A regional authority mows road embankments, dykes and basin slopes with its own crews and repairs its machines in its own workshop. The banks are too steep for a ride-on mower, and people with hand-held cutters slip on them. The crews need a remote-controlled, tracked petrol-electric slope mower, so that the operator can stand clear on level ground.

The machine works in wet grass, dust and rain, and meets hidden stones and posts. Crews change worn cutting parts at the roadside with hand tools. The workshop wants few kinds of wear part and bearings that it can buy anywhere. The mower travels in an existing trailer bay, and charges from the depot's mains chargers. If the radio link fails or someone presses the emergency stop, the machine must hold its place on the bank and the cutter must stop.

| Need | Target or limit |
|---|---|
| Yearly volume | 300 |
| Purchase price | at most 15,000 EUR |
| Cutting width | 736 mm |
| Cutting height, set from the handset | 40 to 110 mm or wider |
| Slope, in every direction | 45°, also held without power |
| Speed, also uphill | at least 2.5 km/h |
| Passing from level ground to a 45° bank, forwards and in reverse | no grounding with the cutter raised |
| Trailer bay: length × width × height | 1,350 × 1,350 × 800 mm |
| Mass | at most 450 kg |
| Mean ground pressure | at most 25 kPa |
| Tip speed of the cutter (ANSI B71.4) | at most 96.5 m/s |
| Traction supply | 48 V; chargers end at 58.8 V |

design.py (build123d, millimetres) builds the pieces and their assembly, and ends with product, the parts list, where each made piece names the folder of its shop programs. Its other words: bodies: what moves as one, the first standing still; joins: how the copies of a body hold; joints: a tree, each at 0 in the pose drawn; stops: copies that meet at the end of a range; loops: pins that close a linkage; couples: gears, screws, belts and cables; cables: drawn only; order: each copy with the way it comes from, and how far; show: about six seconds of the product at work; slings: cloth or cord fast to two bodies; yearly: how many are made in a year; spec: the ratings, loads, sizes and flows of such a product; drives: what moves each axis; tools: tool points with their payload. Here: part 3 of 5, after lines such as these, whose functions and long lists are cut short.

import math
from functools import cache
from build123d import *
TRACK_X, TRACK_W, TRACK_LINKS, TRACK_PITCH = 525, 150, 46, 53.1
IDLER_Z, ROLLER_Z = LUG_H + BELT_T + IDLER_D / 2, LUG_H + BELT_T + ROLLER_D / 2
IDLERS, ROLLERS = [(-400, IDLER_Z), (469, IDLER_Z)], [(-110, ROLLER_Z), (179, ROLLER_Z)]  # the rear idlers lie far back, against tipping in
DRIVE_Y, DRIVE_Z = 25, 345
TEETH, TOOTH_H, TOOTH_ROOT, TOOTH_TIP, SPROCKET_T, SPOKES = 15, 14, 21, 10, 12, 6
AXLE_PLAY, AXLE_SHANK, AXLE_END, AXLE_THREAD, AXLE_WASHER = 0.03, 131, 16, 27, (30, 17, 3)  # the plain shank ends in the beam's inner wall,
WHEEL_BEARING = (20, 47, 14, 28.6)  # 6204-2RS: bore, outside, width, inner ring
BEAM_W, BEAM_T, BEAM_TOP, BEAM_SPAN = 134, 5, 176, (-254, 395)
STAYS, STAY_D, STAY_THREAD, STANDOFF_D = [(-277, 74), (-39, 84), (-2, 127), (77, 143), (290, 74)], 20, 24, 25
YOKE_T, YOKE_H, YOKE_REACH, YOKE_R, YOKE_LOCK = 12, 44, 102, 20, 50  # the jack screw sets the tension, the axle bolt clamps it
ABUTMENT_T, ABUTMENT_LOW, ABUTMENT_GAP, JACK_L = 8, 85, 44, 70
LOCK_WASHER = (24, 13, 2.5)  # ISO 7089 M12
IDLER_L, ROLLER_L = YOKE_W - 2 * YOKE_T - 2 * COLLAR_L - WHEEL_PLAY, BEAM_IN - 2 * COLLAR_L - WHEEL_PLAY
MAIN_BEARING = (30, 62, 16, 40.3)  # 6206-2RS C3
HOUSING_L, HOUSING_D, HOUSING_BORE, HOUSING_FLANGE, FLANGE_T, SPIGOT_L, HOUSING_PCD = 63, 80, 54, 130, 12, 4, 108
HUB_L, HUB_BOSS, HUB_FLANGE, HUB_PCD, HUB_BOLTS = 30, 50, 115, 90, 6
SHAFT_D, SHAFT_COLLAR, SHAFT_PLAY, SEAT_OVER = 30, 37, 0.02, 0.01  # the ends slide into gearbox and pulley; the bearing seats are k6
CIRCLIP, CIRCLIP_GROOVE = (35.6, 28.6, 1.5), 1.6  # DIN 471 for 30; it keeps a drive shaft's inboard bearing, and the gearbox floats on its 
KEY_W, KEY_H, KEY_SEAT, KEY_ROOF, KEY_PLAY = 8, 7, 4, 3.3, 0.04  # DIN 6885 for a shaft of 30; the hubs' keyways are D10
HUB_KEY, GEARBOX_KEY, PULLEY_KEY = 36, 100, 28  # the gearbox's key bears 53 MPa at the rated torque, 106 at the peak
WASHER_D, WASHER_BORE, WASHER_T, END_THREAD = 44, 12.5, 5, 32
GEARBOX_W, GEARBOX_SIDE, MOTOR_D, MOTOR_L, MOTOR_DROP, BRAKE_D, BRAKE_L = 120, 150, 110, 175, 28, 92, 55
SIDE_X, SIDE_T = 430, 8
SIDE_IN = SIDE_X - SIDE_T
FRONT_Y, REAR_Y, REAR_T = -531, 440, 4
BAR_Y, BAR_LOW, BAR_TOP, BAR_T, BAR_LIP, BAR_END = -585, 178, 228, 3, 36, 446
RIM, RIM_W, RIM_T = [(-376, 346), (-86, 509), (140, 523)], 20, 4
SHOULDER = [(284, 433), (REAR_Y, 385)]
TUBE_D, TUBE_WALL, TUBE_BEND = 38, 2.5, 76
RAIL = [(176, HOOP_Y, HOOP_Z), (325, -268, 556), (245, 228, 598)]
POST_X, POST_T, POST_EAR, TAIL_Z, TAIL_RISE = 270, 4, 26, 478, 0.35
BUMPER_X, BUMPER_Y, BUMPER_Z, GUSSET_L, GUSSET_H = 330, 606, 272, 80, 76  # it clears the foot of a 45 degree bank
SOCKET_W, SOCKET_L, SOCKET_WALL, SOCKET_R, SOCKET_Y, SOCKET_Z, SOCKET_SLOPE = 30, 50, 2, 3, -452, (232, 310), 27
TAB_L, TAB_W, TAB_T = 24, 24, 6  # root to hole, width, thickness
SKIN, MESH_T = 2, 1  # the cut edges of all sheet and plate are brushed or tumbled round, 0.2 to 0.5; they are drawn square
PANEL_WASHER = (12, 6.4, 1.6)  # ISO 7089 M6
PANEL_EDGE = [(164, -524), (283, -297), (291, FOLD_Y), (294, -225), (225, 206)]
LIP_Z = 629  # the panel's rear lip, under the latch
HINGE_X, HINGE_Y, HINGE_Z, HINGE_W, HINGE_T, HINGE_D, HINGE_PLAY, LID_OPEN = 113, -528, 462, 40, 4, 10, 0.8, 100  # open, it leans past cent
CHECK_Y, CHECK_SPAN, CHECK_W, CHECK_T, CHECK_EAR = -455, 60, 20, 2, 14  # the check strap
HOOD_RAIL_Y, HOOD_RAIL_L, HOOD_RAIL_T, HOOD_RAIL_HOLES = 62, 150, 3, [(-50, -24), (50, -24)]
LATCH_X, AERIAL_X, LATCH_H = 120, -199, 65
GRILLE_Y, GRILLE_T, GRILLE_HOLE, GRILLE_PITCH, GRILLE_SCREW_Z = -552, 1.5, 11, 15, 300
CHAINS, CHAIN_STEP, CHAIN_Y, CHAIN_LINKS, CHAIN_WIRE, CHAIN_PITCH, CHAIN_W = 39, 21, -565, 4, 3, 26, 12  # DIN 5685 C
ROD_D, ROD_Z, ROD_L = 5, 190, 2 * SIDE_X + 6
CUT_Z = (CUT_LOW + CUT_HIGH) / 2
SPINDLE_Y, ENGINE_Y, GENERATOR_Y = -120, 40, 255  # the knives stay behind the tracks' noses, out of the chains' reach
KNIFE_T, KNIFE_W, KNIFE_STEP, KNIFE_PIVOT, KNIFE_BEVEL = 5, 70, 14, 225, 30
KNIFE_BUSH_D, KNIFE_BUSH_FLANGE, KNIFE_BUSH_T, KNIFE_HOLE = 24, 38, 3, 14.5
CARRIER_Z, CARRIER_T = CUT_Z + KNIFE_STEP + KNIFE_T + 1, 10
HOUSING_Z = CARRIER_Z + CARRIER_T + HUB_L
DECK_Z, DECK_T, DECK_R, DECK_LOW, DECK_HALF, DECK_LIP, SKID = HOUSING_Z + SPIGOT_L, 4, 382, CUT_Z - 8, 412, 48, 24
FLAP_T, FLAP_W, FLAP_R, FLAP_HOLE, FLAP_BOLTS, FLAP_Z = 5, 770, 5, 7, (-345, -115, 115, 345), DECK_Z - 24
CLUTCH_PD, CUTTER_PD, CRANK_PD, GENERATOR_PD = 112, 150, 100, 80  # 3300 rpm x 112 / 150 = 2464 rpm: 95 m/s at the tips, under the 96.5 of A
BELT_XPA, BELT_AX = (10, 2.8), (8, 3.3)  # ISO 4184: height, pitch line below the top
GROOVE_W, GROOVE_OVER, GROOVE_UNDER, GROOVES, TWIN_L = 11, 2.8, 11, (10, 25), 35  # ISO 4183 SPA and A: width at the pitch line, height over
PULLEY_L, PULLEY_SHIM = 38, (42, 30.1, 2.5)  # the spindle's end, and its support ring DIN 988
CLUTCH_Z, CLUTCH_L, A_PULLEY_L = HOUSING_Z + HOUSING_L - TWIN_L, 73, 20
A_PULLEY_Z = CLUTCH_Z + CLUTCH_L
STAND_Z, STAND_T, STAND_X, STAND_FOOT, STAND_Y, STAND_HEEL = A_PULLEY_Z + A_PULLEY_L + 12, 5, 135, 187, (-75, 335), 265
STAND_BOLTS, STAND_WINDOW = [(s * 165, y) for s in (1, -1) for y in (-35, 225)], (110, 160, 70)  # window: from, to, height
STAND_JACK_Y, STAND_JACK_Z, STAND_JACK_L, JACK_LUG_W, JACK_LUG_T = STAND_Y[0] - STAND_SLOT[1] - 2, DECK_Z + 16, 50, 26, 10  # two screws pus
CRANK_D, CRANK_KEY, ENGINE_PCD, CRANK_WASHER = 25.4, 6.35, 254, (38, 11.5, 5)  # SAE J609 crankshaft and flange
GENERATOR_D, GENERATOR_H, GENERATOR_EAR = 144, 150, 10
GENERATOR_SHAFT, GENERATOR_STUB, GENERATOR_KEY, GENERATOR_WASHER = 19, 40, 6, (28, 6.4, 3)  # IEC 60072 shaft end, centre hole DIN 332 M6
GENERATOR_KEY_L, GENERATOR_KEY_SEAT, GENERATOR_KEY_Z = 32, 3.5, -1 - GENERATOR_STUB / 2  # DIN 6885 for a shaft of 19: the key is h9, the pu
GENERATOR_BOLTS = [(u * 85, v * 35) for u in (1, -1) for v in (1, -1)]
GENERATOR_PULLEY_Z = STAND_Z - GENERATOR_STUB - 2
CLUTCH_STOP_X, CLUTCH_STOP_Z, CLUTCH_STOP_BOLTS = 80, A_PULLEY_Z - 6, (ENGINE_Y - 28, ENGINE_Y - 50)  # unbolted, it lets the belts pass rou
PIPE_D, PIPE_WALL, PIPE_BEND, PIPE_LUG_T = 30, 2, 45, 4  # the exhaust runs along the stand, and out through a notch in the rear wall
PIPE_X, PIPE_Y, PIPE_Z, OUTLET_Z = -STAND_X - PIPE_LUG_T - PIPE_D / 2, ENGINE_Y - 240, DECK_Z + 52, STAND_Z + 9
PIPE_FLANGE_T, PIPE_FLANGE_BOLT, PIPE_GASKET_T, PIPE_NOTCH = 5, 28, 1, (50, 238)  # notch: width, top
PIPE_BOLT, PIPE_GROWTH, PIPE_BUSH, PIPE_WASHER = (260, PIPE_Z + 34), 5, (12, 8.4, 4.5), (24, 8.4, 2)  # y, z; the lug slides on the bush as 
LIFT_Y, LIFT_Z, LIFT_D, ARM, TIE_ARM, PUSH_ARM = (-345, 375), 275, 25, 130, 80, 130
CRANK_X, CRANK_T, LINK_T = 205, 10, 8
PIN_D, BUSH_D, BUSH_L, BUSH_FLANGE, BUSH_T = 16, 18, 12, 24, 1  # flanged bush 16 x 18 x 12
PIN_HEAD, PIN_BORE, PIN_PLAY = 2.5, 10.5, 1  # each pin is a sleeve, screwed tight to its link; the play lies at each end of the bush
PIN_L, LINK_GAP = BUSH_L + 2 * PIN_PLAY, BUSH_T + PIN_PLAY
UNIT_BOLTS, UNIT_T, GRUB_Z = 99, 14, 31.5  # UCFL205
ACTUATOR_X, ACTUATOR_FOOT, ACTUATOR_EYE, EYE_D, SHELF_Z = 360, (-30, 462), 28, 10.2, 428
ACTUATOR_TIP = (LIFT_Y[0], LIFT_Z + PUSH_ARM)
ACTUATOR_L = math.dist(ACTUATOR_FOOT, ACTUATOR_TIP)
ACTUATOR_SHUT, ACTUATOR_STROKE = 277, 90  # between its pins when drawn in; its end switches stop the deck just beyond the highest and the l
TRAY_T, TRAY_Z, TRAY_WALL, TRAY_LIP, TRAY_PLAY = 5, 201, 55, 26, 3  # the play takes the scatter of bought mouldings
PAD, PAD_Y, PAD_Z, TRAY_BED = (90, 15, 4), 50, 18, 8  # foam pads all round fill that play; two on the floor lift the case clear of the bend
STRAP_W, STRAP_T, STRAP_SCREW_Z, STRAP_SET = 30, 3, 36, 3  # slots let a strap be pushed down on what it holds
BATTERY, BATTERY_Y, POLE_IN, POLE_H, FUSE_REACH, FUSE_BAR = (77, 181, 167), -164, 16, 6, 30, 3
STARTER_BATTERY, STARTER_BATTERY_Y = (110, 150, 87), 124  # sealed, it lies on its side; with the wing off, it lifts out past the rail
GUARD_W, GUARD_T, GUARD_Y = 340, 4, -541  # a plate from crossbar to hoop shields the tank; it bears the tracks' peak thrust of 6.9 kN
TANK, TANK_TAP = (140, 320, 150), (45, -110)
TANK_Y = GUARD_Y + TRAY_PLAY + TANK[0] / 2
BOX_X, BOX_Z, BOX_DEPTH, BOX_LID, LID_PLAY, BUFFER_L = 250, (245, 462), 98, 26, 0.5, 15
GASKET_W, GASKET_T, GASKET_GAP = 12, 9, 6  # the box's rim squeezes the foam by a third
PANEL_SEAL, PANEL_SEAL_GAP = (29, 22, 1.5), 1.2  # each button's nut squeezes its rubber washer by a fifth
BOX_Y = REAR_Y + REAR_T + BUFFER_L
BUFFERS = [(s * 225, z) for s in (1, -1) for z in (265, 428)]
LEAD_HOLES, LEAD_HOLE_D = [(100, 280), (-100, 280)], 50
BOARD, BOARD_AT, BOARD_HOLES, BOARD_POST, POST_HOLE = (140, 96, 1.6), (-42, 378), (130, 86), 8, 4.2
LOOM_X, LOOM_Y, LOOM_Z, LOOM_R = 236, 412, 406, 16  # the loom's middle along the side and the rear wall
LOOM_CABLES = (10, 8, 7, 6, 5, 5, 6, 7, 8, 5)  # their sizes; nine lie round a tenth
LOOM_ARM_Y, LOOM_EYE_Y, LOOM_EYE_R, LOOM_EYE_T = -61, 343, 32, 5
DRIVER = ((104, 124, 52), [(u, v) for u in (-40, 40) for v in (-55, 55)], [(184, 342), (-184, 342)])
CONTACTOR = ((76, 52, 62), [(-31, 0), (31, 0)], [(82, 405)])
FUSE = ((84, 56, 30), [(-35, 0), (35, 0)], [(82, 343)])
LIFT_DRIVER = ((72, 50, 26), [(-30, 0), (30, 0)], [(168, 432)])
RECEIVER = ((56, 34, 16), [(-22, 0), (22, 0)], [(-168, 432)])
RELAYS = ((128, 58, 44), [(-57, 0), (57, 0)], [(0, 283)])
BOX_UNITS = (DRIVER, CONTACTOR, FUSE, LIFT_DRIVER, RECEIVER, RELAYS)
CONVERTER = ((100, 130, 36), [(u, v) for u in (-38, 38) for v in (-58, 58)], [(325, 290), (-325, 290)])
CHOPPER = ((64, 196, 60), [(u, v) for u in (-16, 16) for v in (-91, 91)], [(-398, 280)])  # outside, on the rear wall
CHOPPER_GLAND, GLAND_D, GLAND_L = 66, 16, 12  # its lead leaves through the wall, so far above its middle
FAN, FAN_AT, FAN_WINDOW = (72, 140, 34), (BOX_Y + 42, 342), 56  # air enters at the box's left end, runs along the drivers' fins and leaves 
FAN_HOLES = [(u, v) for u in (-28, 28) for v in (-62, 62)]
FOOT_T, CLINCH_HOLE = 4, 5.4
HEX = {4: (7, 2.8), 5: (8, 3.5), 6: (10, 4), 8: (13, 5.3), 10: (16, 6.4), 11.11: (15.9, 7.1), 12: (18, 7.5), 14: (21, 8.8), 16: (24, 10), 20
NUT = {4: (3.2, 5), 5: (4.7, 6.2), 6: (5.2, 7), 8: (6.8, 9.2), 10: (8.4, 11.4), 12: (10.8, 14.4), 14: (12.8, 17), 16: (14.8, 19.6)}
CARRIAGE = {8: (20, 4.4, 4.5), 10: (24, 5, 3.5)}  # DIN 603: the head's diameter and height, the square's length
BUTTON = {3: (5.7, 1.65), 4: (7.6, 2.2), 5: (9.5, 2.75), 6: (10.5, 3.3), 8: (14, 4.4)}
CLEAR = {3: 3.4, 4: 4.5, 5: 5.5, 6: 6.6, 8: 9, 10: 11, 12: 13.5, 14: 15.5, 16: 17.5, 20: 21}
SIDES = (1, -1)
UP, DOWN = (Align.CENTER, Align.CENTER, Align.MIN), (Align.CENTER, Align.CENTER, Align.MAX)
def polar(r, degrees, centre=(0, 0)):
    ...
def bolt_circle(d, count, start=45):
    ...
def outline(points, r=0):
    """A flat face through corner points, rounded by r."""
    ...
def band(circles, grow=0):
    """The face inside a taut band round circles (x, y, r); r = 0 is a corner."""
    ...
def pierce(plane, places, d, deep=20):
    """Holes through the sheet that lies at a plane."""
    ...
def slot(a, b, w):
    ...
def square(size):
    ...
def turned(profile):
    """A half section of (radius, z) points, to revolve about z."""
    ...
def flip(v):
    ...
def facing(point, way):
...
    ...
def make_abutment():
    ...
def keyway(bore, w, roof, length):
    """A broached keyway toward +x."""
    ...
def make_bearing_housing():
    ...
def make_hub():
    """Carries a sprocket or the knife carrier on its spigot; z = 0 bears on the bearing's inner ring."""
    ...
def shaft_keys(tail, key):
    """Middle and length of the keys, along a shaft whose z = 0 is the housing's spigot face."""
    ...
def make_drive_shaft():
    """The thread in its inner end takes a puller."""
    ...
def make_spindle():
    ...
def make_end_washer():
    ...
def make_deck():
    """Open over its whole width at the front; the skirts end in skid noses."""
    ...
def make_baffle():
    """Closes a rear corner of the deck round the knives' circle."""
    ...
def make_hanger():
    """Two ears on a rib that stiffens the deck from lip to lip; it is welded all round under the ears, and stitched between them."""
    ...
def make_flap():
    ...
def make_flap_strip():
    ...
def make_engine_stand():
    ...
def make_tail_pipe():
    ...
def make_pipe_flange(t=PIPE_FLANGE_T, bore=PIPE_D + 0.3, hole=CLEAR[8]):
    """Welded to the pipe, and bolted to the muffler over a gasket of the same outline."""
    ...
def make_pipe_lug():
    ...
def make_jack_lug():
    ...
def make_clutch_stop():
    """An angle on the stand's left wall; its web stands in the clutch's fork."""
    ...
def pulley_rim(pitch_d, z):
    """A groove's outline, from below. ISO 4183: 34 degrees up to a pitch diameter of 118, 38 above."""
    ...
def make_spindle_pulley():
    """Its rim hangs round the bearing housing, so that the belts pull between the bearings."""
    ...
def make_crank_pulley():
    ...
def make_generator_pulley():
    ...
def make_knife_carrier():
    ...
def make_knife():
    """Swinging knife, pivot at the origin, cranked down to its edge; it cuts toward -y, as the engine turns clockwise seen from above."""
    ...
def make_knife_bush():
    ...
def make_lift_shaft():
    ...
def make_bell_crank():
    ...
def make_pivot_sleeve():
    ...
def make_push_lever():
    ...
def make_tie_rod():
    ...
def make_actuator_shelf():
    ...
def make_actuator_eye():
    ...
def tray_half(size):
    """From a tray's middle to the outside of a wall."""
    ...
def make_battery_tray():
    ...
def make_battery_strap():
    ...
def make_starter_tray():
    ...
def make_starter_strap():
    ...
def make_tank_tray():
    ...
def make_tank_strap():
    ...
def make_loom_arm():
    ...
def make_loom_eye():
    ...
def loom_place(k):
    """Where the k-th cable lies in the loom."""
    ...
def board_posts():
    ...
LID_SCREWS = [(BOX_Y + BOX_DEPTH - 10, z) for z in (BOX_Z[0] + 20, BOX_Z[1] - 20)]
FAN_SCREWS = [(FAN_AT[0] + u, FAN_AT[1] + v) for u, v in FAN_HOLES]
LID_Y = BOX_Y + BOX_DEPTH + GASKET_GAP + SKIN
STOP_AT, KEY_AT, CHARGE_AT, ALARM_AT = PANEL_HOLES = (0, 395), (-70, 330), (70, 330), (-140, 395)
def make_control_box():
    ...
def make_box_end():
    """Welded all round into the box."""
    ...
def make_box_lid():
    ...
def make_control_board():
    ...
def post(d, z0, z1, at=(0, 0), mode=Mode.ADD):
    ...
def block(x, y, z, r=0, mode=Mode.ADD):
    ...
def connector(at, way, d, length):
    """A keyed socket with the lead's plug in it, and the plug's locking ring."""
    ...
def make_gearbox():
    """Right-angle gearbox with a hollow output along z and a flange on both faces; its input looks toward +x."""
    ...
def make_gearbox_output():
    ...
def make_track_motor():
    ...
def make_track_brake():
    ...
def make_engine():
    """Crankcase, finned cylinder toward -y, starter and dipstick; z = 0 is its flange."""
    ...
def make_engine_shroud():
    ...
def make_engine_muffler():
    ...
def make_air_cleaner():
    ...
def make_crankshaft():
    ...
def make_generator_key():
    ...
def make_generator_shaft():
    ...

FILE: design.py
def make_generator():
    with BuildPart() as generator:
        post(GENERATOR_D - 14, 0, GENERATOR_H)
        for z in (0, GENERATOR_H - 34):
            post(GENERATOR_D, z, z + 26)
        with Locations((0, 0, GENERATOR_H / 2)), PolarLocations(GENERATOR_D / 2 - 6, 24):
            Box(9, 5, GENERATOR_H - 40)
        x, y = GENERATOR_BOLTS[0]
        block((-x - 12, x + 12), (-y - 12, y + 12), (0, GENERATOR_EAR), 12)  # its ears
        connector((-GENERATOR_D / 2, 0, GENERATOR_H - 21), (-1, 0, 0), 20, 20)
        post(GENERATOR_SHAFT + 8.2, -1, 110, mode=Mode.SUBTRACT)
        post(71, 39.8, 100.2, mode=Mode.SUBTRACT)
        pierce(Plane.XY, GENERATOR_BOLTS, CLEAR[8], GENERATOR_EAR + 1)
    return generator.part


def make_clutch_rotor():
    r, body = CLUTCH_PD / 2 + GROOVE_OVER, CLUTCH_L - 18
    with BuildPart() as rotor:
        revolve(turned([(CRANK_D / 2, 0), (r, 0), *[p for z in GROOVES for p in pulley_rim(CLUTCH_PD, z)], (r, TWIN_L), (64, TWIN_L + 2), (64, body), (20, body),
                        (20, CLUTCH_L - 3.8), (24, CLUTCH_L - 3.8), (24, CLUTCH_L), (CRANK_D / 2, CLUTCH_L)]), Axis.Z)
        keyway(CRANK_D, CRANK_KEY, 3, CLUTCH_L)
    return rotor.part


def make_clutch_field():
    with BuildPart() as field:
        post(128, CLUTCH_L - 17.8, CLUTCH_L - 4)
        block((40, CLUTCH_STOP_X + 30), (-16, 16), (CLUTCH_L - 9, CLUTCH_L - 4), 6)
        block((CLUTCH_STOP_X - 1, CLUTCH_STOP_X + 40), (-STAND_T / 2 - 0.3, STAND_T / 2 + 0.3), (0, CLUTCH_L), mode=Mode.SUBTRACT)
        connector((*polar(64, 45), CLUTCH_L - 11), (1, 1, 0), 10, 12)
        post(40.1, 0, CLUTCH_L, mode=Mode.SUBTRACT)
    return field.part


def make_belt(belt, d0, d1, span):
    """Its flanks are drawn at 36 degrees, as it lies bent."""
    (h, above), lean = belt, math.tan(math.radians(18))
    top, foot = GROOVE_W / 2 + above * lean, GROOVE_W / 2 + (above - h) * lean
    path = band([(0, 0, d0 / 2), (0, span, d1 / 2)]).outer_wire()
    with BuildPart() as loop:
        section = Plane(path @ 0, x_dir=(path % 0).cross(Vector(0, 0, 1)), z_dir=path % 0)
        sweep(section * outline([(above, -top), (above, top), (above - h, foot), (above - h, -foot)]), path=path)
    return loop.part


def make_actuator():
    """Its rear pin lies along x at the origin, its rod points along z, its motor lies toward -x."""
    with BuildPart() as actuator:
        extrude(Pos(0, 0, 26) * slot((0, 0), (-46, 0), 50), amount=42)
        post(40, 60, ACTUATOR_SHUT - 26)
        post(42, 60, 160, (-46, 0))
        connector((-71, 0, 47), (-1, 0, 0), 14, 12)
        extrude(Plane.YZ * band([(0, 0, 13), (13, 28, 0), (-13, 28, 0)]), amount=ACTUATOR_EYE / 2, both=True)
        block((-LINK_T / 2 - 0.2, LINK_T / 2 + 0.2), (-20, 20), (-20, 22), mode=Mode.SUBTRACT)
        post(ACTUATOR_EYE + 0.2, 40, ACTUATOR_L, mode=Mode.SUBTRACT)
        pierce(Plane.YZ, [(0, 0)], EYE_D)
    return actuator.part


def make_actuator_rod():
    with BuildPart() as rod:
        post(ACTUATOR_EYE, 95, ACTUATOR_L - 24)
        extrude(Plane.YZ * band([(0, ACTUATOR_L, 13), (-13, ACTUATOR_L - 26, 0), (13, ACTUATOR_L - 26, 0)]), amount=ACTUATOR_EYE / 2, both=True)
        block((-LINK_T / 2 - 0.2, LINK_T / 2 + 0.2), (-20, 20), (ACTUATOR_L - 23, ACTUATOR_L + 20), mode=Mode.SUBTRACT)
        pierce(Plane.YZ, [(0, ACTUATOR_L)], EYE_D)
    return rod.part


def make_flange_unit():
    with BuildPart() as unit:
        extrude(band([(0, 0, 34), (0, UNIT_BOLTS / 2, 15.5)]) + band([(0, 0, 34), (0, -UNIT_BOLTS / 2, 15.5)]), amount=UNIT_T, dir=(0, 0, 1))
        post(64, 0, 27)
        post(33.8, 0, 27, mode=Mode.SUBTRACT)
        pierce(Plane.XY, [(0, s * UNIT_BOLTS / 2) for s in SIDES], 16, 30)
    return unit.part


def make_flange_unit_ring():
    with BuildPart() as ring:
        post(33.7, 2, 35.8)
        post(LIFT_D, 0, 40, mode=Mode.SUBTRACT)
        pierce(Plane.YZ.offset(15), [(0, GRUB_Z)], 6, 5)
    return ring.part


def make_grub_screw():
    with BuildPart() as screw:
        post(6, -5, 0)
        extrude(outline(bolt_circle(3.46, 6)), amount=-2.5, mode=Mode.SUBTRACT)
    return screw.part


def make_rod_cap():
    with BuildPart() as cap:
        post(11.5, 0, 4.6)
        fillet(cap.edges().sort_by(Axis.Z)[-1], 3)
        post(ROD_D - 0.09, 0, 3.5, mode=Mode.SUBTRACT)  # its teeth bite the rod
    return cap.part


def make_flanged_bush():
    with BuildPart() as bush:
        post(BUSH_FLANGE, 0, BUSH_T)
        post(BUSH_D, BUSH_T - BUSH_L, 0)
        post(PIN_D + 0.06, -BUSH_L, BUSH_T, mode=Mode.SUBTRACT)
    return bush.part


def make_tube_plug():
    """The tube's end lies on z = 0."""
    bore = TUBE_D - 2 * TUBE_WALL
    with BuildPart() as plug:
        post(TUBE_D, 0, 5)
        fillet(plug.edges().sort_by(Axis.Z)[-1], 2)
        post(bore - 2.4, -13, 0)
        for z in (-3, -6, -9, -12):
            post(bore, z, z + 1)  # ribs, as the tube squeezes them
        post(bore - 5.6, -13, 0, mode=Mode.SUBTRACT)
    return plug.part


def poles(size):
    return [(0, s * (size[1] / 2 - POLE_IN)) for s in (-1, 1)]


def make_battery():
    x, y, z = BATTERY
    with BuildPart() as battery:
        Box(x, y, z, align=UP)
        fillet(battery.edges(), 4)
        for pole in poles(BATTERY):
            post(12, z, z + POLE_H, pole)
            post(5, z + POLE_H - 10, z + POLE_H, pole, Mode.SUBTRACT)
    return battery.part


def starter_poles():
    return [(-STARTER_BATTERY[0] / 2 - POLE_H, y, STARTER_BATTERY[2] - POLE_IN) for _, y in poles(STARTER_BATTERY)]


def make_starter_battery():
    with BuildPart() as battery:
        Box(*STARTER_BATTERY, align=UP)
        fillet(battery.edges(), 4)
        with Locations(*[facing(pole, (1, 0, 0)) for pole in starter_poles()]):
            Cylinder(6, POLE_H, align=UP)
    return battery.part


def make_pad():
    with BuildPart() as pad:
        Box(*PAD, align=UP)
    return pad.part


def make_main_fuse():
    """A cube fuse on a bar, which lies on a battery's pole; the lead goes to the capped stud."""
    with BuildPart() as fuse:
        block((-FUSE_REACH, 8), (-8, 8), (0, FUSE_BAR), 3)
        block((-FUSE_REACH - 11, -FUSE_REACH + 11), (-11, 11), (0, 22), 2)
        post(16, 22, 40, (-FUSE_REACH, 0))
        pierce(Plane.XY, [(0, 0)], CLEAR[5], FUSE_BAR + 1)
    return fuse.part


def make_tank():
    x, y, z = TANK
    with BuildPart() as tank:
        Box(x, y, z, align=UP)
        fillet(tank.edges(), 12)
        post(42, z - 2, z + 22, (37, 90))
        post(12, z - 2, z + 12, TANK_TAP)
    return tank.part


def make_unit(unit, fins=0, turn=0):
    """A boxed electric unit on a foot plate; its fins run along y, or along x if they are turned by 90."""
    (x, y, z), holes, _ = unit
    u, v = (x / 2, y / 2 - 14) if len(holes) == 4 else (x / 2 - 14, y / 2)
    with BuildPart() as box:
        block((-x / 2, x / 2), (-y / 2, y / 2), (0, FOOT_T), 3)
        block((-u, u), (-v, v), (0, z), 3)
        if fins:
            with Locations(Location((0, 0, z), (0, 0, turn))), GridLocations(2 * (v if turn else u) / (fins + 1), 0, fins, 1):
                Box(5, x + y, 12, align=DOWN, mode=Mode.SUBTRACT)
        pierce(Plane.XY, holes, CLEAR[4], FOOT_T + 1)
    return box.part


def make_chopper():
    case = make_unit(CHOPPER, 5)
    with BuildPart() as chopper:
        add(case)
        post(GLAND_D, -GLAND_L, 0, (0, -CHOPPER_GLAND))
    return chopper.part


def make_filter_hood(h):
    """A louvred hood with its filter mat, on a foot plate; the deeper one holds the two fans."""
    x, y = FAN[0] / 2, FAN[1] / 2
    with BuildPart() as hood:
        block((-x, x), (-y, y), (0, FOOT_T), 3)
        block((-x, x), (13 - y, y - 13), (0, h), 5)
        extrude(slot((0, -FAN_WINDOW / 2), (0, FAN_WINDOW / 2), FAN_WINDOW - 2), amount=h - 3, dir=(0, 0, 1), mode=Mode.SUBTRACT)
        with Locations((0, 0, h)), GridLocations(0, 9, 1, 11):
            Box(FAN_WINDOW, 4, 8, mode=Mode.SUBTRACT)
        pierce(Plane.XY, FAN_HOLES, CLEAR[4], FOOT_T + 1)
    return hood.part


def make_panel_unit(head, deep):
    """A button, switch, socket or sounder for a hole of 22.3: its head's outline, and its depth behind the panel."""
    with BuildPart() as unit:
        revolve(turned([(0, -deep), (10, -deep), (10, -13), (11, -13), (11, 0), *head, (0, head[-1][1])]), Axis.Z)
    return unit.part


def make_panel_nut():
    with BuildPart() as nut:
        extrude(outline(bolt_circle(31, 6)), amount=6)
        post(22, 0, 6, mode=Mode.SUBTRACT)
    return nut.part


def make_buffer():
    with BuildPart() as buffer:
        post(20, 0, BUFFER_L)
        post(6, -14, BUFFER_L + 12)
    return buffer.part


def make_grommet(far):
    r = LEAD_HOLE_D / 2
    with BuildPart() as grommet:
        revolve(turned([(r - 3, -2), (r + 3, -2), (r + 3, 0), (r, 0), (r, far), (r + 3, far), (r + 3, far + 2), (r - 3, far + 2)]), Axis.Z)
    return grommet.part


def make_cable_entry():
    """A long grommet through the rear wall and the box's floor, with a wall that seals and grips each cable."""
    far = REAR_T + BUFFER_L + SKIN
    with BuildPart() as entry:
        add(make_grommet(far))
        post(LEAD_HOLE_D - 2, far / 2, far)
        for k, d in enumerate(LOOM_CABLES):
            post(d, 0, far, (loom_place(k)[0], -loom_place(k)[1]), Mode.SUBTRACT)
    return entry.part


def make_gasket():
    """As it is before the box's rim sinks in; its back lies in the lid, on z = 0."""
    x, y = BOX_X + LID_PLAY, (BOX_Z[1] - BOX_Z[0]) / 2 + LID_PLAY
    with BuildPart() as gasket:
        block((-x, x), (-y, y), (0, GASKET_T))
        fillet(gasket.edges().group_by(Axis.Z)[0], SKIN)
        block((GASKET_W - x, x - GASKET_W), (GASKET_W - y, y - GASKET_W), (0, GASKET_T), mode=Mode.SUBTRACT)
    return gasket.part

def make_clinch_nut():
    """Blind, M4; its shank lies in the sheet, under z = 0."""
    with BuildPart() as nut:
        post(CLINCH_HOLE, -0.9, 10.3)
        post(7.9, 0, 2.7)
        post(4, -0.9, 7.5, mode=Mode.SUBTRACT)
    return nut.part


def make_latch_body():
    with BuildPart() as body:
        post(6, -TAB_T - 2, 0)
        extrude(outline(bolt_circle(22, 6, 0)), amount=6)
        post(12, 6, 40)
    return body.part


def make_latch_handle():
    """Turns a quarter; its sprung tongue presses on the top panel's lip."""
    z = LIP_Z + 0.1 - TOP_TABS[0].origin.Z
    with BuildPart() as handle:
        post(22, z, LATCH_H - 8)
        extrude(Pos(0, 0, z) * band([(0, 0, 11), (PANEL_EDGE[-1][1] - TOP_TABS[0].origin.Y - 1, 0, 7)]), amount=4, dir=(0, 0, 1))
        extrude(Plane.YZ * band([(0, LATCH_H - 11, 11), (-42, LATCH_H - 14, 5)]), amount=6, both=True)
        post(12.1, 0, 40.2, mode=Mode.SUBTRACT)
    return handle.part


def make_aerial():
    with BuildPart() as aerial:
        post(6, -TAB_T - 2, 0)
        extrude(outline(bolt_circle(20, 6, 0)), amount=8)
        post(15, 8, LATCH_H)
        fillet(aerial.edges().sort_by(Axis.Z)[-1], 7)
    return aerial.part


# ---------------------------------------------------------------- Standard parts
def hexagon(d, z0, z1):
    r = HEX[d][0] / 2
    corner = r / math.cos(math.pi / 6)
    cut = (corner - r) * 0.8
    with BuildPart() as head:
        extrude(Pos(0, 0, z0) * outline(bolt_circle(2 * corner, 6, 0)), amount=z1 - z0)
        revolve(turned([(0, z0), (r - 0.1, z0), (corner + 0.1, z0 + cut), (corner + 0.1, z1 - cut), (r - 0.1, z1), (0, z1)]), Axis.Z, mode=Mode.INTERSECT)
    return head.part


@cache
def make_bolt(d, length):
    head = hexagon(d, 0, HEX[d][1])
    with BuildPart() as bolt:
        add(head)
        post(d, -length, 0)
    return bolt.part


@cache
def make_button(d, length):
    r, h = BUTTON[d][0] / 2, BUTTON[d][1]
    with BuildPart() as screw:
        revolve(turned([(0, -length), (d / 2, -length), (d / 2, 0), (r, 0), (r, 0.15 * h), (0.9 * r, 0.42 * h), (0.7 * r, 0.75 * h), (0.42 * r, h), (0, h)]), Axis.Z)
        extrude(Pos(0, 0, 0.4 * h) * outline(bolt_circle(0.73 * d, 6, 0)), amount=h, mode=Mode.SUBTRACT)
    return screw.part


@cache
def make_carriage_bolt(d, length):
    r, h, neck = CARRIAGE[d][0] / 2, *CARRIAGE[d][1:]
    with BuildPart() as bolt:
        revolve(turned([(0, -length), (d / 2, -length), (d / 2, 0), (r, 0), (r, 0.15 * h), (0.75 * r, 0.6 * h), (0.4 * r, 0.92 * h), (0, h)]), Axis.Z)
        extrude(square(d + 0.2), amount=-neck)
    return bolt.part


def make_circlip():
    with BuildPart() as clip:
        add(make_sleeve(*CIRCLIP))
        block((0, SHAFT_D), (-1.5, 1.5), (0, CIRCLIP[2]), mode=Mode.SUBTRACT)
    return clip.part


@cache
def make_nut(d, lock=True, high=None):
    body = hexagon(d, 0, high or NUT[d][0])
    with BuildPart() as nut:
        add(body)
        if lock:
            post(0.93 * HEX[d][0], 1, NUT[d][1])
        post(d, 0, 2 * d, mode=Mode.SUBTRACT)
    return nut.part


@cache
def make_ring(bearing, inner):
    bore, outside, width, land = bearing
    gap = 0 if inner else 0.05
    race = [(land / 2 + gap, 0), (land / 2 + gap, width / 4 - gap), (land / 2 + width / 4 + gap, width / 4 - gap)]
    back = (bore if inner else outside) / 2
    with BuildPart() as ring:
        revolve(turned([(back, 0), *race, *[(r, width - z) for r, z in reversed(race)], (back, width)]), Axis.Z)
    return ring.part


@cache
def make_key(length, w=KEY_W, h=KEY_H, floor=SHAFT_D / 2 - KEY_SEAT):
    """It lies along z, on the floor of its seat in the shaft's +x side."""
    with BuildPart() as key:
        extrude(Plane.YZ.offset(floor) * slot((0, (w - length) / 2), (0, (length - w) / 2), w), amount=h, dir=(1, 0, 0))
    return key.part


# ---------------------------------------------------------------- Places; in each list the left side's come first
X, Y, Z = Vector(1, 0, 0), Vector(0, 1, 0), Vector(0, 0, 1)
WHEELS = [(s, at, length) for places, length in ((IDLERS, IDLER_L), (ROLLERS, ROLLER_L)) for s in SIDES for at in places]
WHEEL_BEARINGS = [across(s * TRACK_X + k * (length / 2 - WHEEL_BEARING[2]), at, k) for s, at, length in WHEELS for k in SIDES]
YOKES = [Location((s * TRACK_X, *at), (0, 0, turn)) for s in SIDES for at, turn in zip(IDLERS, (0, 180))]
YOKE_LOCKS = [across(s * (TRACK_X + BEAM_W / 2), (IDLERS[0][0] + YOKE_LOCK, IDLER_Z), s) for s in SIDES]
HOUSINGS = [*[across(s * (SIDE_X - SPIGOT_L), (DRIVE_Y, DRIVE_Z), s) for s in SIDES], Pos(0, SPINDLE_Y, HOUSING_Z)]
SHAFTS = [*HOUSINGS[:2], facing((0, SPINDLE_Y, HOUSING_Z + HOUSING_L), -Z)]
HUBS = [place * Pos(0, 0, HOUSING_L) for place in SHAFTS]
MAIN_BEARINGS = [place * Pos(0, 0, z) for place in HOUSINGS for z in (0, HOUSING_L - MAIN_BEARING[2])]
SHAFT_ENDS = [*[place * Pos(0, 0, HUB_L + SPROCKET_T) for place in HUBS], SHAFTS[2] * Pos(0, 0, -PULLEY_L) * Rot(180, 0, 0)]
CRANK_END, GENERATOR_END = facing((0, ENGINE_Y, CLUTCH_Z), -Z), facing((0, GENERATOR_Y, GENERATOR_PULLEY_Z), -Z)
DECK_ENDS = [Location((0, SPINDLE_Y, 0), (0, 0, turn)) * Location(Plane.XZ.offset(DECK_HALF)) for turn in (0, 180)]  # the front and the rear lip; z points out
STAND_JACKS = [facing((s * (STAND_X - STAND_T / 2), STAND_JACK_Y, STAND_JACK_Z), -Y) for s in SIDES]
OUTLET = Pos(PIPE_X, PIPE_Y, OUTLET_Z - PIPE_GASKET_T)
GEARBOXES = [across(s * (SIDE_IN - GEARBOX_W / 2), (DRIVE_Y, DRIVE_Z)) for s in SIDES]
MOTORS = [facing((s * (SIDE_IN - GEARBOX_W / 2), DRIVE_Y + GEARBOX_SIDE / 2 + 5, DRIVE_Z - MOTOR_DROP), Y) for s in SIDES]
KNIVES = [Pos(0, SPINDLE_Y, CUT_Z) * Rot(0, 0, turn) * Pos(KNIFE_PIVOT, 0, 0) for turn in (0, 180)]
ENGINE, GENERATOR = Pos(0, ENGINE_Y, STAND_Z), Pos(0, GENERATOR_Y, STAND_Z)
BAFFLES = [Location(Plane((*polar(DECK_R, a, (0, SPINDLE_Y)), 0), x_dir=(*polar(1, a + 90), 0), z_dir=(*polar(1, a), 0))) * Pos(shift, 0, 0) for a, shift in ((45, -27), (135, 27))]
DECK_PINS = [(s, (y - ARM, LIFT_Z)) for y in LIFT_Y for s in SIDES]
TIE_PINS = [(s, (y, LIFT_Z + TIE_ARM)) for y in LIFT_Y for s in SIDES]
# Each pivot: z = 0 is the face that the sleeve seats on, and z points through the bell crank
PIVOTS = [*[across(s * (CRANK_X - LINK_GAP), at, s) for s, at in DECK_PINS], *[across(s * (CRANK_X + CRANK_T + LINK_GAP), at, -s) for s, at in TIE_PINS]]
FLANGE_UNITS = [across(s * SIDE_IN, (y, LIFT_Z), -s) for y in LIFT_Y for s in SIDES]
ACTUATOR_WAY = Vector(0, *ACTUATOR_TIP) - Vector(0, *ACTUATOR_FOOT)
ACTUATORS = [facing((s * ACTUATOR_X, *ACTUATOR_FOOT), ACTUATOR_WAY) * Rot(0, 0, 90 - 90 * s) for s in SIDES]
ACTUATOR_PINS = [across(s * (ACTUATOR_X - ACTUATOR_EYE / 2), at, -s) for at in (ACTUATOR_FOOT, ACTUATOR_TIP) for s in SIDES]
BATTERY_TRAYS = [Location((s * (SIDE_IN - BATTERY[0] - TRAY_PLAY), BATTERY_Y, TRAY_Z), (0, 0, 90 - 90 * s)) for s in SIDES]
STARTER_TRAY = Location((STARTER_BATTERY[0] / 2 + TRAY_PLAY - SIDE_IN, STARTER_BATTERY_Y, SHELF_Z + LINK_T), (0, 0, 180))
POLES_X, POLES_Y = [SIDE_IN - TRAY_PLAY - BATTERY[0] * k for k in (1.5, 0.5)], [BATTERY_Y + y for _, y in poles(BATTERY)]
POLES_Z = TRAY_Z + TRAY_BED + BATTERY[2] + POLE_H
MAIN_FUSES = [Location((s * POLES_X[0], POLES_Y[0], POLES_Z), (0, 0, 90 - 90 * s)) for s in SIDES]
LOOM_EYES = [pair(Plane((LOOM_X, y + LOOM_EYE_T, LOOM_Z), x_dir=X, z_dir=-Y), LOOM_EYE_T) for y in (LOOM_ARM_Y, LOOM_EYE_Y)]
HOOP_ENDS = [facing(end, Vector(end) - Vector(corner)) for end, corner in (hoop_path()[:2], hoop_path()[:1:-1])]
TANK_TRAY = Location((0, TANK_Y, BAR_TOP), (0, 0, 90))
TRAYS = [*[(tray, (2 * BATTERY[0], BATTERY[1])) for tray in BATTERY_TRAYS], (STARTER_TRAY, STARTER_BATTERY), (TANK_TRAY, TANK)]
PADS = [tray * place for tray, size in TRAYS for k in SIDES
        for place in (Pos(0, k * PAD_Y, TRAY_T), facing((0, k * (size[1] / 2 + TRAY_PLAY), PAD_Z), Y * -k), facing((k * (size[0] / 2 + TRAY_PLAY), 0, PAD_Z), X * -k))]
STRAP_SCREWS = [tray * facing((0, k * (tray_half(size[1]) + STRAP_T), STRAP_SCREW_Z), Y * k) for tray, size in TRAYS for k in SIDES]
TAIL_TABS = [Plane(TAIL_PLANE.from_local_coords(p), x_dir=-X, z_dir=TAIL_PLANE.z_dir) for p in TAIL_SCREWS]
TABS = [*[place for plane in (*WING_TAB_PLANES, *REST_TAB_PLANES, *TAIL_TABS, GRILLE_TAB_PLANES[0]) for place in tab_pair(plane)], *map(Location, (GRILLE_TAB_PLANES[1], *TOP_TABS, *CHECK_TABS))]
CHECK_EYES = [Location(tab.offset(-TAB_T - CHECK_T)) * Rot(180, 0, 0) for tab in CHECK_TABS]
HINGES = [(s, k) for s in SIDES for k in SIDES]
HOOD_RAILS = [Location(hood_rail_plane()), Location(Plane(flip(hood_rail_plane().origin), x_dir=-flip(hood_rail_plane().x_dir), z_dir=PANEL_REAR.z_dir))]
BOX_FLOOR = BOX_Y + SKIN
UNIT_FEET = [p for unit in BOX_UNITS for p in foot_holes(unit)]
CLINCH_NUTS = [*[facing((x, BOX_Y, z), -Y) for x, z in UNIT_FEET], *[across(s * (BOX_X - SKIN), at, -s) for s in SIDES for at in LID_SCREWS + FAN_SCREWS],
               *[place * Pos(*p, HOOD_RAIL_T) for place in HOOD_RAILS for p in HOOD_RAIL_HOLES]]
PANEL_UNITS = [facing((x, LID_Y + PANEL_SEAL_GAP, z), Y) for x, z in PANEL_HOLES]
SHOULDER_PLANE = Plane((POST_X + POST_T, SHOULDER[0][0], SHOULDER[0][1] - SKIN), x_dir=X, z_dir=(0, SHOULDER[0][1] - SHOULDER[1][1], SHOULDER[1][0] - SHOULDER[0][0]))
TURNED = Rot(180, 0, 0)


def on_floor(unit):
    return [facing((x, BOX_FLOOR, z), Y) for x, z in unit[2]]


def each(places, piece):
    return [place * piece for place in places]


def plates(x, t, at=(0, 0)):
    """Left and right place of a flat piece that stands lengthwise, its inner face at x."""
    return pair(Plane.YZ.offset(x).shift_origin((x, *at)), t)


if __name__ == "__main__":
    assembly = Compound(children=[
        # Frame
        *each(plates(SIDE_IN, SIDE_T), make_side_plate()),  # Side plate
        *each([Pos(s * (SIDE_IN + RIM_W / 2), 0, 0) for s in SIDES], make_side_rim()),  # Side rim
        Pos() * make_crossbar(),  # Crossbar-1
        Pos() * make_hoop(),  # Hoop-1
        Pos() * make_left_corner(),  # Left corner panel-1
        Pos() * make_right_corner(),  # Right corner panel-1
        *each([Pos(s * (SIDE_X + SOCKET_W / 2), SOCKET_Y, SOCKET_Z[0]) for s in SIDES], make_socket()),  # Socket
        Pos() * make_left_rail(),  # Left rail-1
        Pos() * make_right_rail(),  # Right rail-1
        across(0, RAIL[2][1:]) * make_cross_tube(),  # Cross tube-1
        *each(plates(POST_X, POST_T), make_rail_post()),  # Rail post
        Pos() * make_rear_wall(),  # Rear wall-1
        *each(pair(SHOULDER_PLANE, SKIN), make_shoulder()),  # Shoulder
        Pos() * make_rear_bumper(),  # Rear bumper-1
        *each(plates(BUMPER_X - REAR_T / 2, REAR_T, (REAR_Y + REAR_T, BUMPER_Z - TUBE_D / 2)), make_gusset()),  # Gusset
        *each(TABS, make_tab()),  # Tab
        *each([across(s * HINGE_X + k * ((HINGE_W - HINGE_T) / 2 - HINGE_PLAY) - HINGE_T / 2, (HINGE_Y, HINGE_Z)) for s, k in HINGES], make_hinge_eye()),  # Hinge eye
        *each(BATTERY_TRAYS, make_battery_tray()),  # Battery tray
        STARTER_TRAY * make_starter_tray(),  # Starter tray-1
        TANK_TRAY * make_tank_tray(),  # Tank tray-1
        Location(Plane.XZ.offset(-GUARD_Y)) * make_tank_guard(),  # Tank guard-1
        *each(pair(Plane.XY.offset(SHELF_Z), LINK_T), make_actuator_shelf()),  # Actuator shelf
        *each(plates(ACTUATOR_X - LINK_T / 2, LINK_T, ACTUATOR_FOOT), make_actuator_eye()),  # Actuator eye
        *each(LOOM_EYES[0], make_loom_arm()),  # Loom arm
        *each(LOOM_EYES[1], make_loom_eye()),  # Loom eye
        *each(LOOM_EYES[0] + LOOM_EYES[1], make_grommet(LOOM_EYE_T)),  # Grommet
        *each(HOOP_ENDS, make_tube_plug()),  # Tube plug
        # Undercarriage
        *each([Pos(s * TRACK_X, 0, 0) for s in SIDES], make_track_beam()),  # Track beam
        *each([place * Location(Plane.XZ.offset(-YOKE_REACH - ABUTMENT_GAP - ABUTMENT_T).shift_origin((0, YOKE_REACH + ABUTMENT_GAP + ABUTMENT_T, -IDLER_Z))) for place in YOKES], make_abutment()),  # Abutment
        *each([across(s * TRACK_X, at) for s in SIDES for at in STAYS], make_stay()),  # Stay
        *each([across(s * SIDE_X, at, s) for s in SIDES for at in STAYS], make_standoff()),  # Standoff
        *each([across(s * (TRACK_X + BEAM_W / 2), at, s) for s in SIDES for at in STAYS], make_bolt(10, 25)),  # Stay bolt
        *each([across(s * SIDE_IN, at, -s) for s in SIDES for at in STAYS], make_bolt(10, 55)),  # Beam bolt
        *each(YOKES, make_yoke()),  # Yoke
        *each([place * facing((0, YOKE_REACH + ABUTMENT_GAP - HEX[12][1], 0), Y) for place in YOKES], make_bolt(12, JACK_L)),  # Jack screw
        *each([place * facing((0, YOKE_REACH, 0), Y) for place in YOKES], make_nut(12, False, 6)),  # Jack nut
        *each(YOKE_LOCKS, make_sleeve(*LOCK_WASHER)),  # Yoke washer
        *each([place * Pos(0, 0, LOCK_WASHER[2]) for place in YOKE_LOCKS], make_bolt(12, 20)),  # Yoke bolt
        *each([across(s * TRACK_X, at) for s, at, _ in WHEELS[:4]], make_idler()),  # Idler
        *each([across(s * TRACK_X, at) for s, at, _ in WHEELS[4:]], make_roller()),  # Roller
        *each(WHEEL_BEARINGS, make_ring(WHEEL_BEARING, False)),  # Wheel bearing outer ring
        *each(WHEEL_BEARINGS, make_ring(WHEEL_BEARING, True)),  # Wheel bearing inner ring
        *each([across(s * TRACK_X - length / 2 + WHEEL_BEARING[2], at) for s, at, length in WHEELS[:4]], make_idler_spacer()),  # Idler spacer
        *each([across(s * TRACK_X - length / 2 + WHEEL_BEARING[2], at) for s, at, length in WHEELS[4:]], make_roller_spacer()),  # Roller spacer
        *each([place * Pos(0, 0, WHEEL_BEARING[2]) for place in WHEEL_BEARINGS], make_wheel_collar()),  # Wheel collar
        *each([across(s * (TRACK_X + BEAM_W / 2), at, s) for s, at, _ in WHEELS], make_axle_bolt()),  # Axle bolt
        *each([across(s * (TRACK_X - BEAM_W / 2), at, -s) for s, at, _ in WHEELS], make_sleeve(*AXLE_WASHER)),  # Axle washer
        *each([across(s * (TRACK_X - BEAM_W / 2 - AXLE_WASHER[2]), at, -s) for s, at, _ in WHEELS], make_nut(AXLE_END)),  # Axle nut
        *each([across(s * TRACK_X, (0, 0)) for s in SIDES], make_track()),  # Track
        # Track drives, and the cutter's bearing unit
        *each(HOUSINGS, make_bearing_housing()),  # Bearing housing
        *each(MAIN_BEARINGS, make_ring(MAIN_BEARING, False)),  # Main bearing outer ring
        *each(MAIN_BEARINGS, make_ring(MAIN_BEARING, True)),  # Main bearing inner ring
        *each(SHAFTS[:2], make_drive_shaft()),  # Drive shaft
        *each([place * Pos(0, 0, -CIRCLIP[2]) for place in SHAFTS[:2]], make_circlip()),  # Circlip
        SHAFTS[2] * make_spindle(),  # Spindle-1
        *each([place * Pos(0, 0, (HUB_L + SPROCKET_T) / 2) for place in HUBS], make_key(HUB_KEY)),  # Hub key
        *each([place * Pos(0, 0, shaft_keys(GEARBOX_W, GEARBOX_KEY)[1][0]) for place in SHAFTS[:2]], make_key(GEARBOX_KEY)),  # Gearbox key
        SHAFTS[2] * Pos(0, 0, shaft_keys(PULLEY_L, PULLEY_KEY)[1][0]) * make_key(PULLEY_KEY),  # Pulley key-1
        *each(HUBS, make_hub()),  # Hub
        *each([place * Pos(0, 0, HUB_L) for place in HUBS[:2]], make_sprocket()),  # Sprocket
        *each([place * Pos(*p, HUB_L + SPROCKET_T) for place in HUBS[:2] for p in bolt_circle(HUB_PCD, HUB_BOLTS, 0)], make_bolt(10, 25)),  # Hub bolt
        *each(SHAFT_ENDS, make_end_washer()),  # End washer
        *each([place * Pos(0, 0, WASHER_T) for place in SHAFT_ENDS], make_bolt(12, 30)),  # End bolt
        *each([place * Pos(*p, SPIGOT_L + FLANGE_T) for place in HOUSINGS[:2] for p in bolt_circle(HOUSING_PCD, 4)], make_bolt(10, 35)),  # Gearbox bolt
        *each(GEARBOXES, make_gearbox()),  # Gearbox
        *each(GEARBOXES, make_gearbox_output()),  # Gearbox output
        *each(MOTORS, make_track_motor()),  # Track motor
        *each([place * Pos(0, 0, MOTOR_L) for place in MOTORS], make_track_brake()),  # Track brake
        # Deck and cutter
        Pos() * make_deck(),  # Deck-1
        *each(BAFFLES, make_baffle()),  # Baffle
        *each(plates(CRANK_X - LINK_GAP - LINK_T, LINK_T, (sum(LIFT_Y) / 2 - ARM, LIFT_Z)), make_hanger()),  # Hanger
        *each(STAND_JACKS, make_jack_lug()),  # Jack lug
        *each([HOUSINGS[2] * Pos(*p, SPIGOT_L + FLANGE_T) for p in bolt_circle(HOUSING_PCD, 4)], make_bolt(10, 30)),  # Spindle bolt
        *each([HOUSINGS[2] * Pos(*p, SPIGOT_L - DECK_T) * TURNED for p in bolt_circle(HOUSING_PCD, 4)], make_nut(10)),  # Spindle nut
        HOUSINGS[2] * Pos(0, 0, HOUSING_L) * make_sleeve(*PULLEY_SHIM),  # Support ring-1
        Pos(0, SPINDLE_Y, CLUTCH_Z) * make_spindle_pulley(),  # Spindle pulley-1
        Pos(0, SPINDLE_Y, CARRIER_Z) * make_knife_carrier(),  # Knife carrier-1
        *each([HUBS[2] * Pos(*p, HUB_L + CARRIER_T) for p in bolt_circle(HUB_PCD, HUB_BOLTS, 0)], make_bolt(10, 20)),  # Carrier bolt
        *each(KNIVES, make_knife()),  # Knife
        *each([place * Pos(0, 0, KNIFE_STEP - KNIFE_BUSH_T) for place in KNIVES], make_knife_bush()),  # Knife bush
        *each([place * Pos(0, 0, KNIFE_STEP - KNIFE_BUSH_T) * TURNED for place in KNIVES], make_bolt(14, 40)),  # Knife bolt
        *each([place * Pos(0, 0, CARRIER_Z + CARRIER_T - CUT_Z) for place in KNIVES], make_nut(14)),  # Knife nut
        *each(DECK_ENDS, make_flap()),  # Flap
        *each([end * Pos(0, 0, FLAP_T) for end in DECK_ENDS], make_flap_strip()),  # Flap strip
        *each([end * Pos(x, FLAP_Z, FLAP_T + SKIN) for end in DECK_ENDS for x in FLAP_BOLTS], make_bolt(6, 20)),  # Flap bolt
        *each([end * Pos(x, FLAP_Z, -DECK_T) * TURNED for end in DECK_ENDS for x in FLAP_BOLTS], make_nut(6)),  # Flap nut
        # Engine, clutch and generator
        Pos() * make_engine_stand(),  # Engine stand-1
        Pos() * make_clutch_stop(),  # Clutch stop-1
        *each([across(STAND_X, (y, CLUTCH_STOP_Z)) for y in CLUTCH_STOP_BOLTS], make_bolt(6, 12)),  # Stop bolt
        *each([facing((*p, DECK_Z - DECK_T), -Z) for p in STAND_BOLTS], make_carriage_bolt(10, 25)),  # Stand bolt
        *each([Pos(*p, DECK_Z + STAND_T) for p in STAND_BOLTS], make_nut(10)),  # Stand nut
        *each([place * Pos(0, 0, STAND_JACK_Y - STAND_Y[0] + STAND_JACK_L) for place in STAND_JACKS], make_bolt(10, STAND_JACK_L)),  # Tension screw
        *each([place * Pos(0, 0, JACK_LUG_T) for place in STAND_JACKS], make_nut(10, False, 5)),  # Tension nut
        Pos() * make_tail_pipe(),  # Tail pipe-1
        OUTLET * Pos(0, 0, -PIPE_FLANGE_T) * make_pipe_flange(),  # Pipe flange-1
        OUTLET * make_pipe_flange(PIPE_GASKET_T, PIPE_D - 2 * PIPE_WALL),  # Exhaust gasket-1
        *each([OUTLET * Pos(0, s * PIPE_FLANGE_BOLT, -PIPE_FLANGE_T) * TURNED for s in SIDES], make_bolt(8, 16)),  # Exhaust bolt
        across(-STAND_X - PIPE_LUG_T, PIPE_BOLT) * make_pipe_lug(),  # Pipe lug-1
        across(-STAND_X, PIPE_BOLT, -1) * make_sleeve(*PIPE_BUSH),  # Pipe bush-1
        across(-STAND_X - PIPE_BUSH[2], PIPE_BOLT, -1) * make_sleeve(*PIPE_WASHER),  # Pipe washer-1
        across(-STAND_X - PIPE_BUSH[2] - PIPE_WASHER[2], PIPE_BOLT, -1) * make_bolt(8, 25),  # Pipe bolt-1
        across(STAND_T - STAND_X, PIPE_BOLT) * make_nut(8),  # Pipe nut-1
        ENGINE * make_engine(),  # Engine-1
        ENGINE * Pos(0, 0, 160) * make_engine_shroud(),  # Engine shroud-1
        ENGINE * make_engine_muffler(),  # Muffler-1
        ENGINE * make_air_cleaner(),  # Air cleaner-1
        ENGINE * make_crankshaft(),  # Crankshaft-1
        *each([ENGINE * Pos(*p, -STAND_T) * TURNED for p in bolt_circle(ENGINE_PCD, 4)], make_bolt(10, 25)),  # Engine bolt
        Pos(0, ENGINE_Y, A_PULLEY_Z) * make_crank_pulley(),  # Crank pulley-1
        Pos(0, ENGINE_Y, CLUTCH_Z) * make_clutch_rotor(),  # Clutch rotor-1
        Pos(0, ENGINE_Y, CLUTCH_Z) * make_clutch_field(),  # Clutch field-1
        CRANK_END * make_sleeve(*CRANK_WASHER),  # Crank washer-1
        CRANK_END * Pos(0, 0, CRANK_WASHER[2]) * make_bolt(11.11, 38),  # Crank bolt-1
        GENERATOR * make_generator(),  # Generator-1
        GENERATOR * make_generator_shaft(),  # Generator shaft-1
        GENERATOR * Pos(0, 0, GENERATOR_KEY_Z) * make_generator_key(),  # Generator key-1
        *each([GENERATOR * Pos(*p, -STAND_T) * TURNED for p in GENERATOR_BOLTS], make_carriage_bolt(8, 30)),  # Generator bolt
        *each([GENERATOR * Pos(*p, GENERATOR_EAR) for p in GENERATOR_BOLTS], make_nut(8)),  # Generator nut
        Pos(0, GENERATOR_Y, GENERATOR_PULLEY_Z) * make_generator_pulley(),  # Generator pulley-1
        GENERATOR_END * make_sleeve(*GENERATOR_WASHER),  # Pulley washer-1
        GENERATOR_END * Pos(0, 0, GENERATOR_WASHER[2]) * make_bolt(6, 16),  # Pulley bolt-1
        *each([Pos(0, SPINDLE_Y, CLUTCH_Z + z) for z in GROOVES], make_belt(BELT_XPA, CUTTER_PD, CLUTCH_PD, ENGINE_Y - SPINDLE_Y)),  # Cutter belt
        Pos(0, ENGINE_Y, A_PULLEY_Z + A_PULLEY_L / 2) * make_belt(BELT_AX, CRANK_PD, GENERATOR_PD, GENERATOR_Y - ENGINE_Y),  # Generator belt-1
        # Lift
        *each([across(0, (y, LIFT_Z)) for y in LIFT_Y], make_lift_shaft()),  # Lift shaft

        *each([place for y in LIFT_Y for place in plates(CRANK_X, CRANK_T, (y, LIFT_Z))], make_bell_crank()),  # Bell crank
        *each(plates(ACTUATOR_X - LINK_T / 2, LINK_T, (LIFT_Y[0], LIFT_Z)), make_push_lever()),  # Push lever
        *each(plates(CRANK_X + CRANK_T + LINK_GAP, LINK_T, TIE_PINS[0][1]), make_tie_rod()),  # Tie rod
        *each([place * Pos(0, 0, LINK_GAP) * TURNED for place in PIVOTS], make_flanged_bush()),  # Pivot bush
        *each([place * Pos(0, 0, PIN_L + PIN_HEAD) * TURNED for place in PIVOTS], make_pivot_sleeve()),  # Pivot sleeve
        *each([place * Pos(0, 0, PIN_L + PIN_HEAD) for place in PIVOTS], make_bolt(10, 30)),  # Pivot screw
        *each([place * Pos(0, 0, -LINK_T) * TURNED for place in PIVOTS], make_nut(10, False, 5)),  # Pivot nut
        *each(FLANGE_UNITS, make_flange_unit()),  # Flange unit
        *each(FLANGE_UNITS, make_flange_unit_ring()),  # Flange unit ring
        *each([place * facing((LIFT_D / 2 + 5, 0, GRUB_Z), X) for place in FLANGE_UNITS], make_grub_screw()),  # Grub screw
        *each([place * Pos(0, k * UNIT_BOLTS / 2, -SIDE_T) * TURNED for place in FLANGE_UNITS for k in SIDES], make_bolt(14, 45)),  # Unit bolt
        *each([place * Pos(0, k * UNIT_BOLTS / 2, UNIT_T) for place in FLANGE_UNITS for k in SIDES], make_nut(14)),  # Unit nut
        *each(ACTUATORS, make_actuator()),  # Actuator
        *each(ACTUATORS, make_actuator_rod()),  # Actuator rod
        *each(ACTUATOR_PINS, make_bolt(10, 45)),  # Actuator bolt
        *each([place * Pos(0, 0, -ACTUATOR_EYE) * TURNED for place in ACTUATOR_PINS], make_nut(10)),  # Actuator nut
        # Batteries, tank and electrics
        *each(PADS, make_pad()),  # Pad
        *each([tray * Pos(k * BATTERY[0] / 2, 0, TRAY_BED) for tray in BATTERY_TRAYS for k in SIDES], make_battery()),  # Battery
        *each(BATTERY_TRAYS, make_battery_strap()),  # Battery strap
        *each(MAIN_FUSES, make_main_fuse()),  # Main fuse
        *each([place * Pos(0, 0, FUSE_BAR) for place in MAIN_FUSES], make_bolt(5, 10)),  # Pole screw
        STARTER_TRAY * Pos(0, 0, TRAY_BED) * make_starter_battery(),  # Starter battery-1
        STARTER_TRAY * make_starter_strap(),  # Starter strap-1
        TANK_TRAY * Pos(0, 0, TRAY_BED) * make_tank(),  # Fuel tank-1
        TANK_TRAY * make_tank_strap(),  # Tank strap-1
        *each(STRAP_SCREWS, make_button(5, 8)),  # Strap screw
        facing((CONVERTER[2][0][0], REAR_Y, CONVERTER[2][0][1]), -Y) * make_unit(CONVERTER, 7),  # Converter-1
        facing((CONVERTER[2][1][0], REAR_Y, CONVERTER[2][1][1]), -Y) * make_unit(CONVERTER, 7),  # Regulator-1
        *each([facing((x, REAR_Y - FOOT_T, z), -Y) for x, z in foot_holes(CONVERTER)], make_button(4, 8)),  # Converter screw
        facing((CHOPPER[2][0][0], REAR_Y + REAR_T, CHOPPER[2][0][1]), Y) * make_chopper(),  # Brake chopper-1
        *each([facing((x, REAR_Y + REAR_T + FOOT_T, z), Y) for x, z in foot_holes(CHOPPER)], make_button(4, 8)),  # Chopper screw
        *each([facing((x, REAR_Y + REAR_T, z), Y) for x, z in BUFFERS], make_buffer()),  # Rubber mount
        *each([facing((x, y, z), Y * k) for y, k in ((REAR_Y, -1), (BOX_FLOOR, 1)) for x, z in BUFFERS], make_nut(6)),  # Mount nut
        *each([facing((x, REAR_Y, z), Y) for x, z in LEAD_HOLES], make_cable_entry()),  # Cable entry
        Pos() * make_control_box(),  # Control box-1
        *each(plates(BOX_X - SKIN, SKIN), make_box_end()),  # Box end
        *each(CLINCH_NUTS, make_clinch_nut()),  # Clinch nut
        *each(on_floor(DRIVER), make_unit(DRIVER, 7, 90)),  # Motor driver
        on_floor(CONTACTOR)[0] * make_unit(CONTACTOR),  # Contactor-1
        on_floor(FUSE)[0] * make_unit(FUSE),  # Fuse block-1
        on_floor(LIFT_DRIVER)[0] * make_unit(LIFT_DRIVER, 4),  # Lift driver-1
        on_floor(RECEIVER)[0] * make_unit(RECEIVER),  # Receiver-1
        on_floor(RELAYS)[0] * make_unit(RELAYS),  # Relay box-1
        *each([facing((x, BOX_FLOOR + FOOT_T, z), Y) for x, z in UNIT_FEET], make_button(4, 10)),  # Unit screw
        across(BOX_X, FAN_AT) * make_filter_hood(FAN[2]),  # Filter fan-1
        across(-BOX_X, FAN_AT, -1) * make_filter_hood(FAN[2] / 2),  # Exit filter-1
        *each([across(s * (BOX_X + FOOT_T), at, s) for s in SIDES for at in FAN_SCREWS], make_button(4, 10)),  # Fan screw
        *each([facing((x, BOX_Y, z), Y) for x, z in board_posts()], make_sleeve(POST_HOLE, 3, BOARD_POST)),  # Board post
        facing((BOARD_AT[0], BOX_Y + BOARD_POST, BOARD_AT[1]), Y) * make_control_board(),  # Control board-1
        *each([facing((x, BOX_Y + BOARD_POST + BOARD[2], z), Y) for x, z in board_posts()], make_button(3, 8)),  # Board screw
        Pos() * make_box_lid(),  # Box lid-1
        facing((0, LID_Y - SKIN, sum(BOX_Z) / 2), -Y) * make_gasket(),  # Gasket-1
        *each([across(s * (BOX_X + LID_PLAY + SKIN), at, s) for s in SIDES for at in LID_SCREWS], make_button(4, 8)),  # Lid screw
        PANEL_UNITS[0] * make_panel_unit([(14.7, 0), (14.7, 11), (10, 11), (10, 20), (20, 22), (20, 33), (14, 39)], 47),  # Emergency stop-1
        PANEL_UNITS[1] * make_panel_unit([(14.7, 0), (14.7, 11), (10, 13), (10, 20)], 45),  # Key switch-1
        PANEL_UNITS[2] * make_panel_unit([(15, 0), (15, 3), (12, 3), (12, 16)], 26),  # Charging socket-1
        PANEL_UNITS[3] * make_panel_unit([(14.7, 0), (14.7, 8), (12, 10)], 30),  # Alarm-1
        *each([place * Pos(0, 0, -PANEL_SEAL_GAP) for place in PANEL_UNITS], make_sleeve(*PANEL_SEAL)),  # Panel seal
        *each([place * Pos(0, 0, -PANEL_SEAL_GAP - SKIN) * TURNED for place in PANEL_UNITS], make_panel_nut()),  # Panel nut
        Location(TOP_TABS[1]) * make_aerial(),  # Aerial-1
        # Bodywork
        *each([Pos(x, CHAIN_Y, ROD_Z + ROD_D / 2) for x in chain_places()], make_chain()),  # Chain
        across(0, (CHAIN_Y, ROD_Z)) * make_chain_rod(),  # Chain rod-1
        *each([across(s * SIDE_X, (CHAIN_Y, ROD_Z), s) for s in SIDES], make_rod_cap()),  # Rod cap
        Location(GRILLE_PLANE) * make_grille(),  # Grille-1
        Location(GRILLE_PLANE.offset(GRILLE_T)) * make_badge_plate(),  # Badge plate-1
        *each([Location(GRILLE_PLANE) * Pos(*p, GRILLE_T) for p in GRILLE_SCREWS], make_sleeve(*PANEL_WASHER)),  # Grille washer
        *each([Location(GRILLE_PLANE) * Pos(*p, GRILLE_T + PANEL_WASHER[2]) for p in GRILLE_SCREWS], make_button(6, 8)),  # Grille screw
        Pos() * make_left_wing(),  # Left wing-1
        Pos() * make_right_wing(),  # Right wing-1
        *each(pair(SIDE_PLANE, SKIN), make_wing_side()),  # Wing side
        *each(pair(SIDE_PLANE.offset(-MESH_T), MESH_T), make_side_mesh()),  # Side mesh
        *each(pair(WING_NOSE.offset(-SKIN - MESH_T), MESH_T), make_nose_mesh()),  # Nose mesh
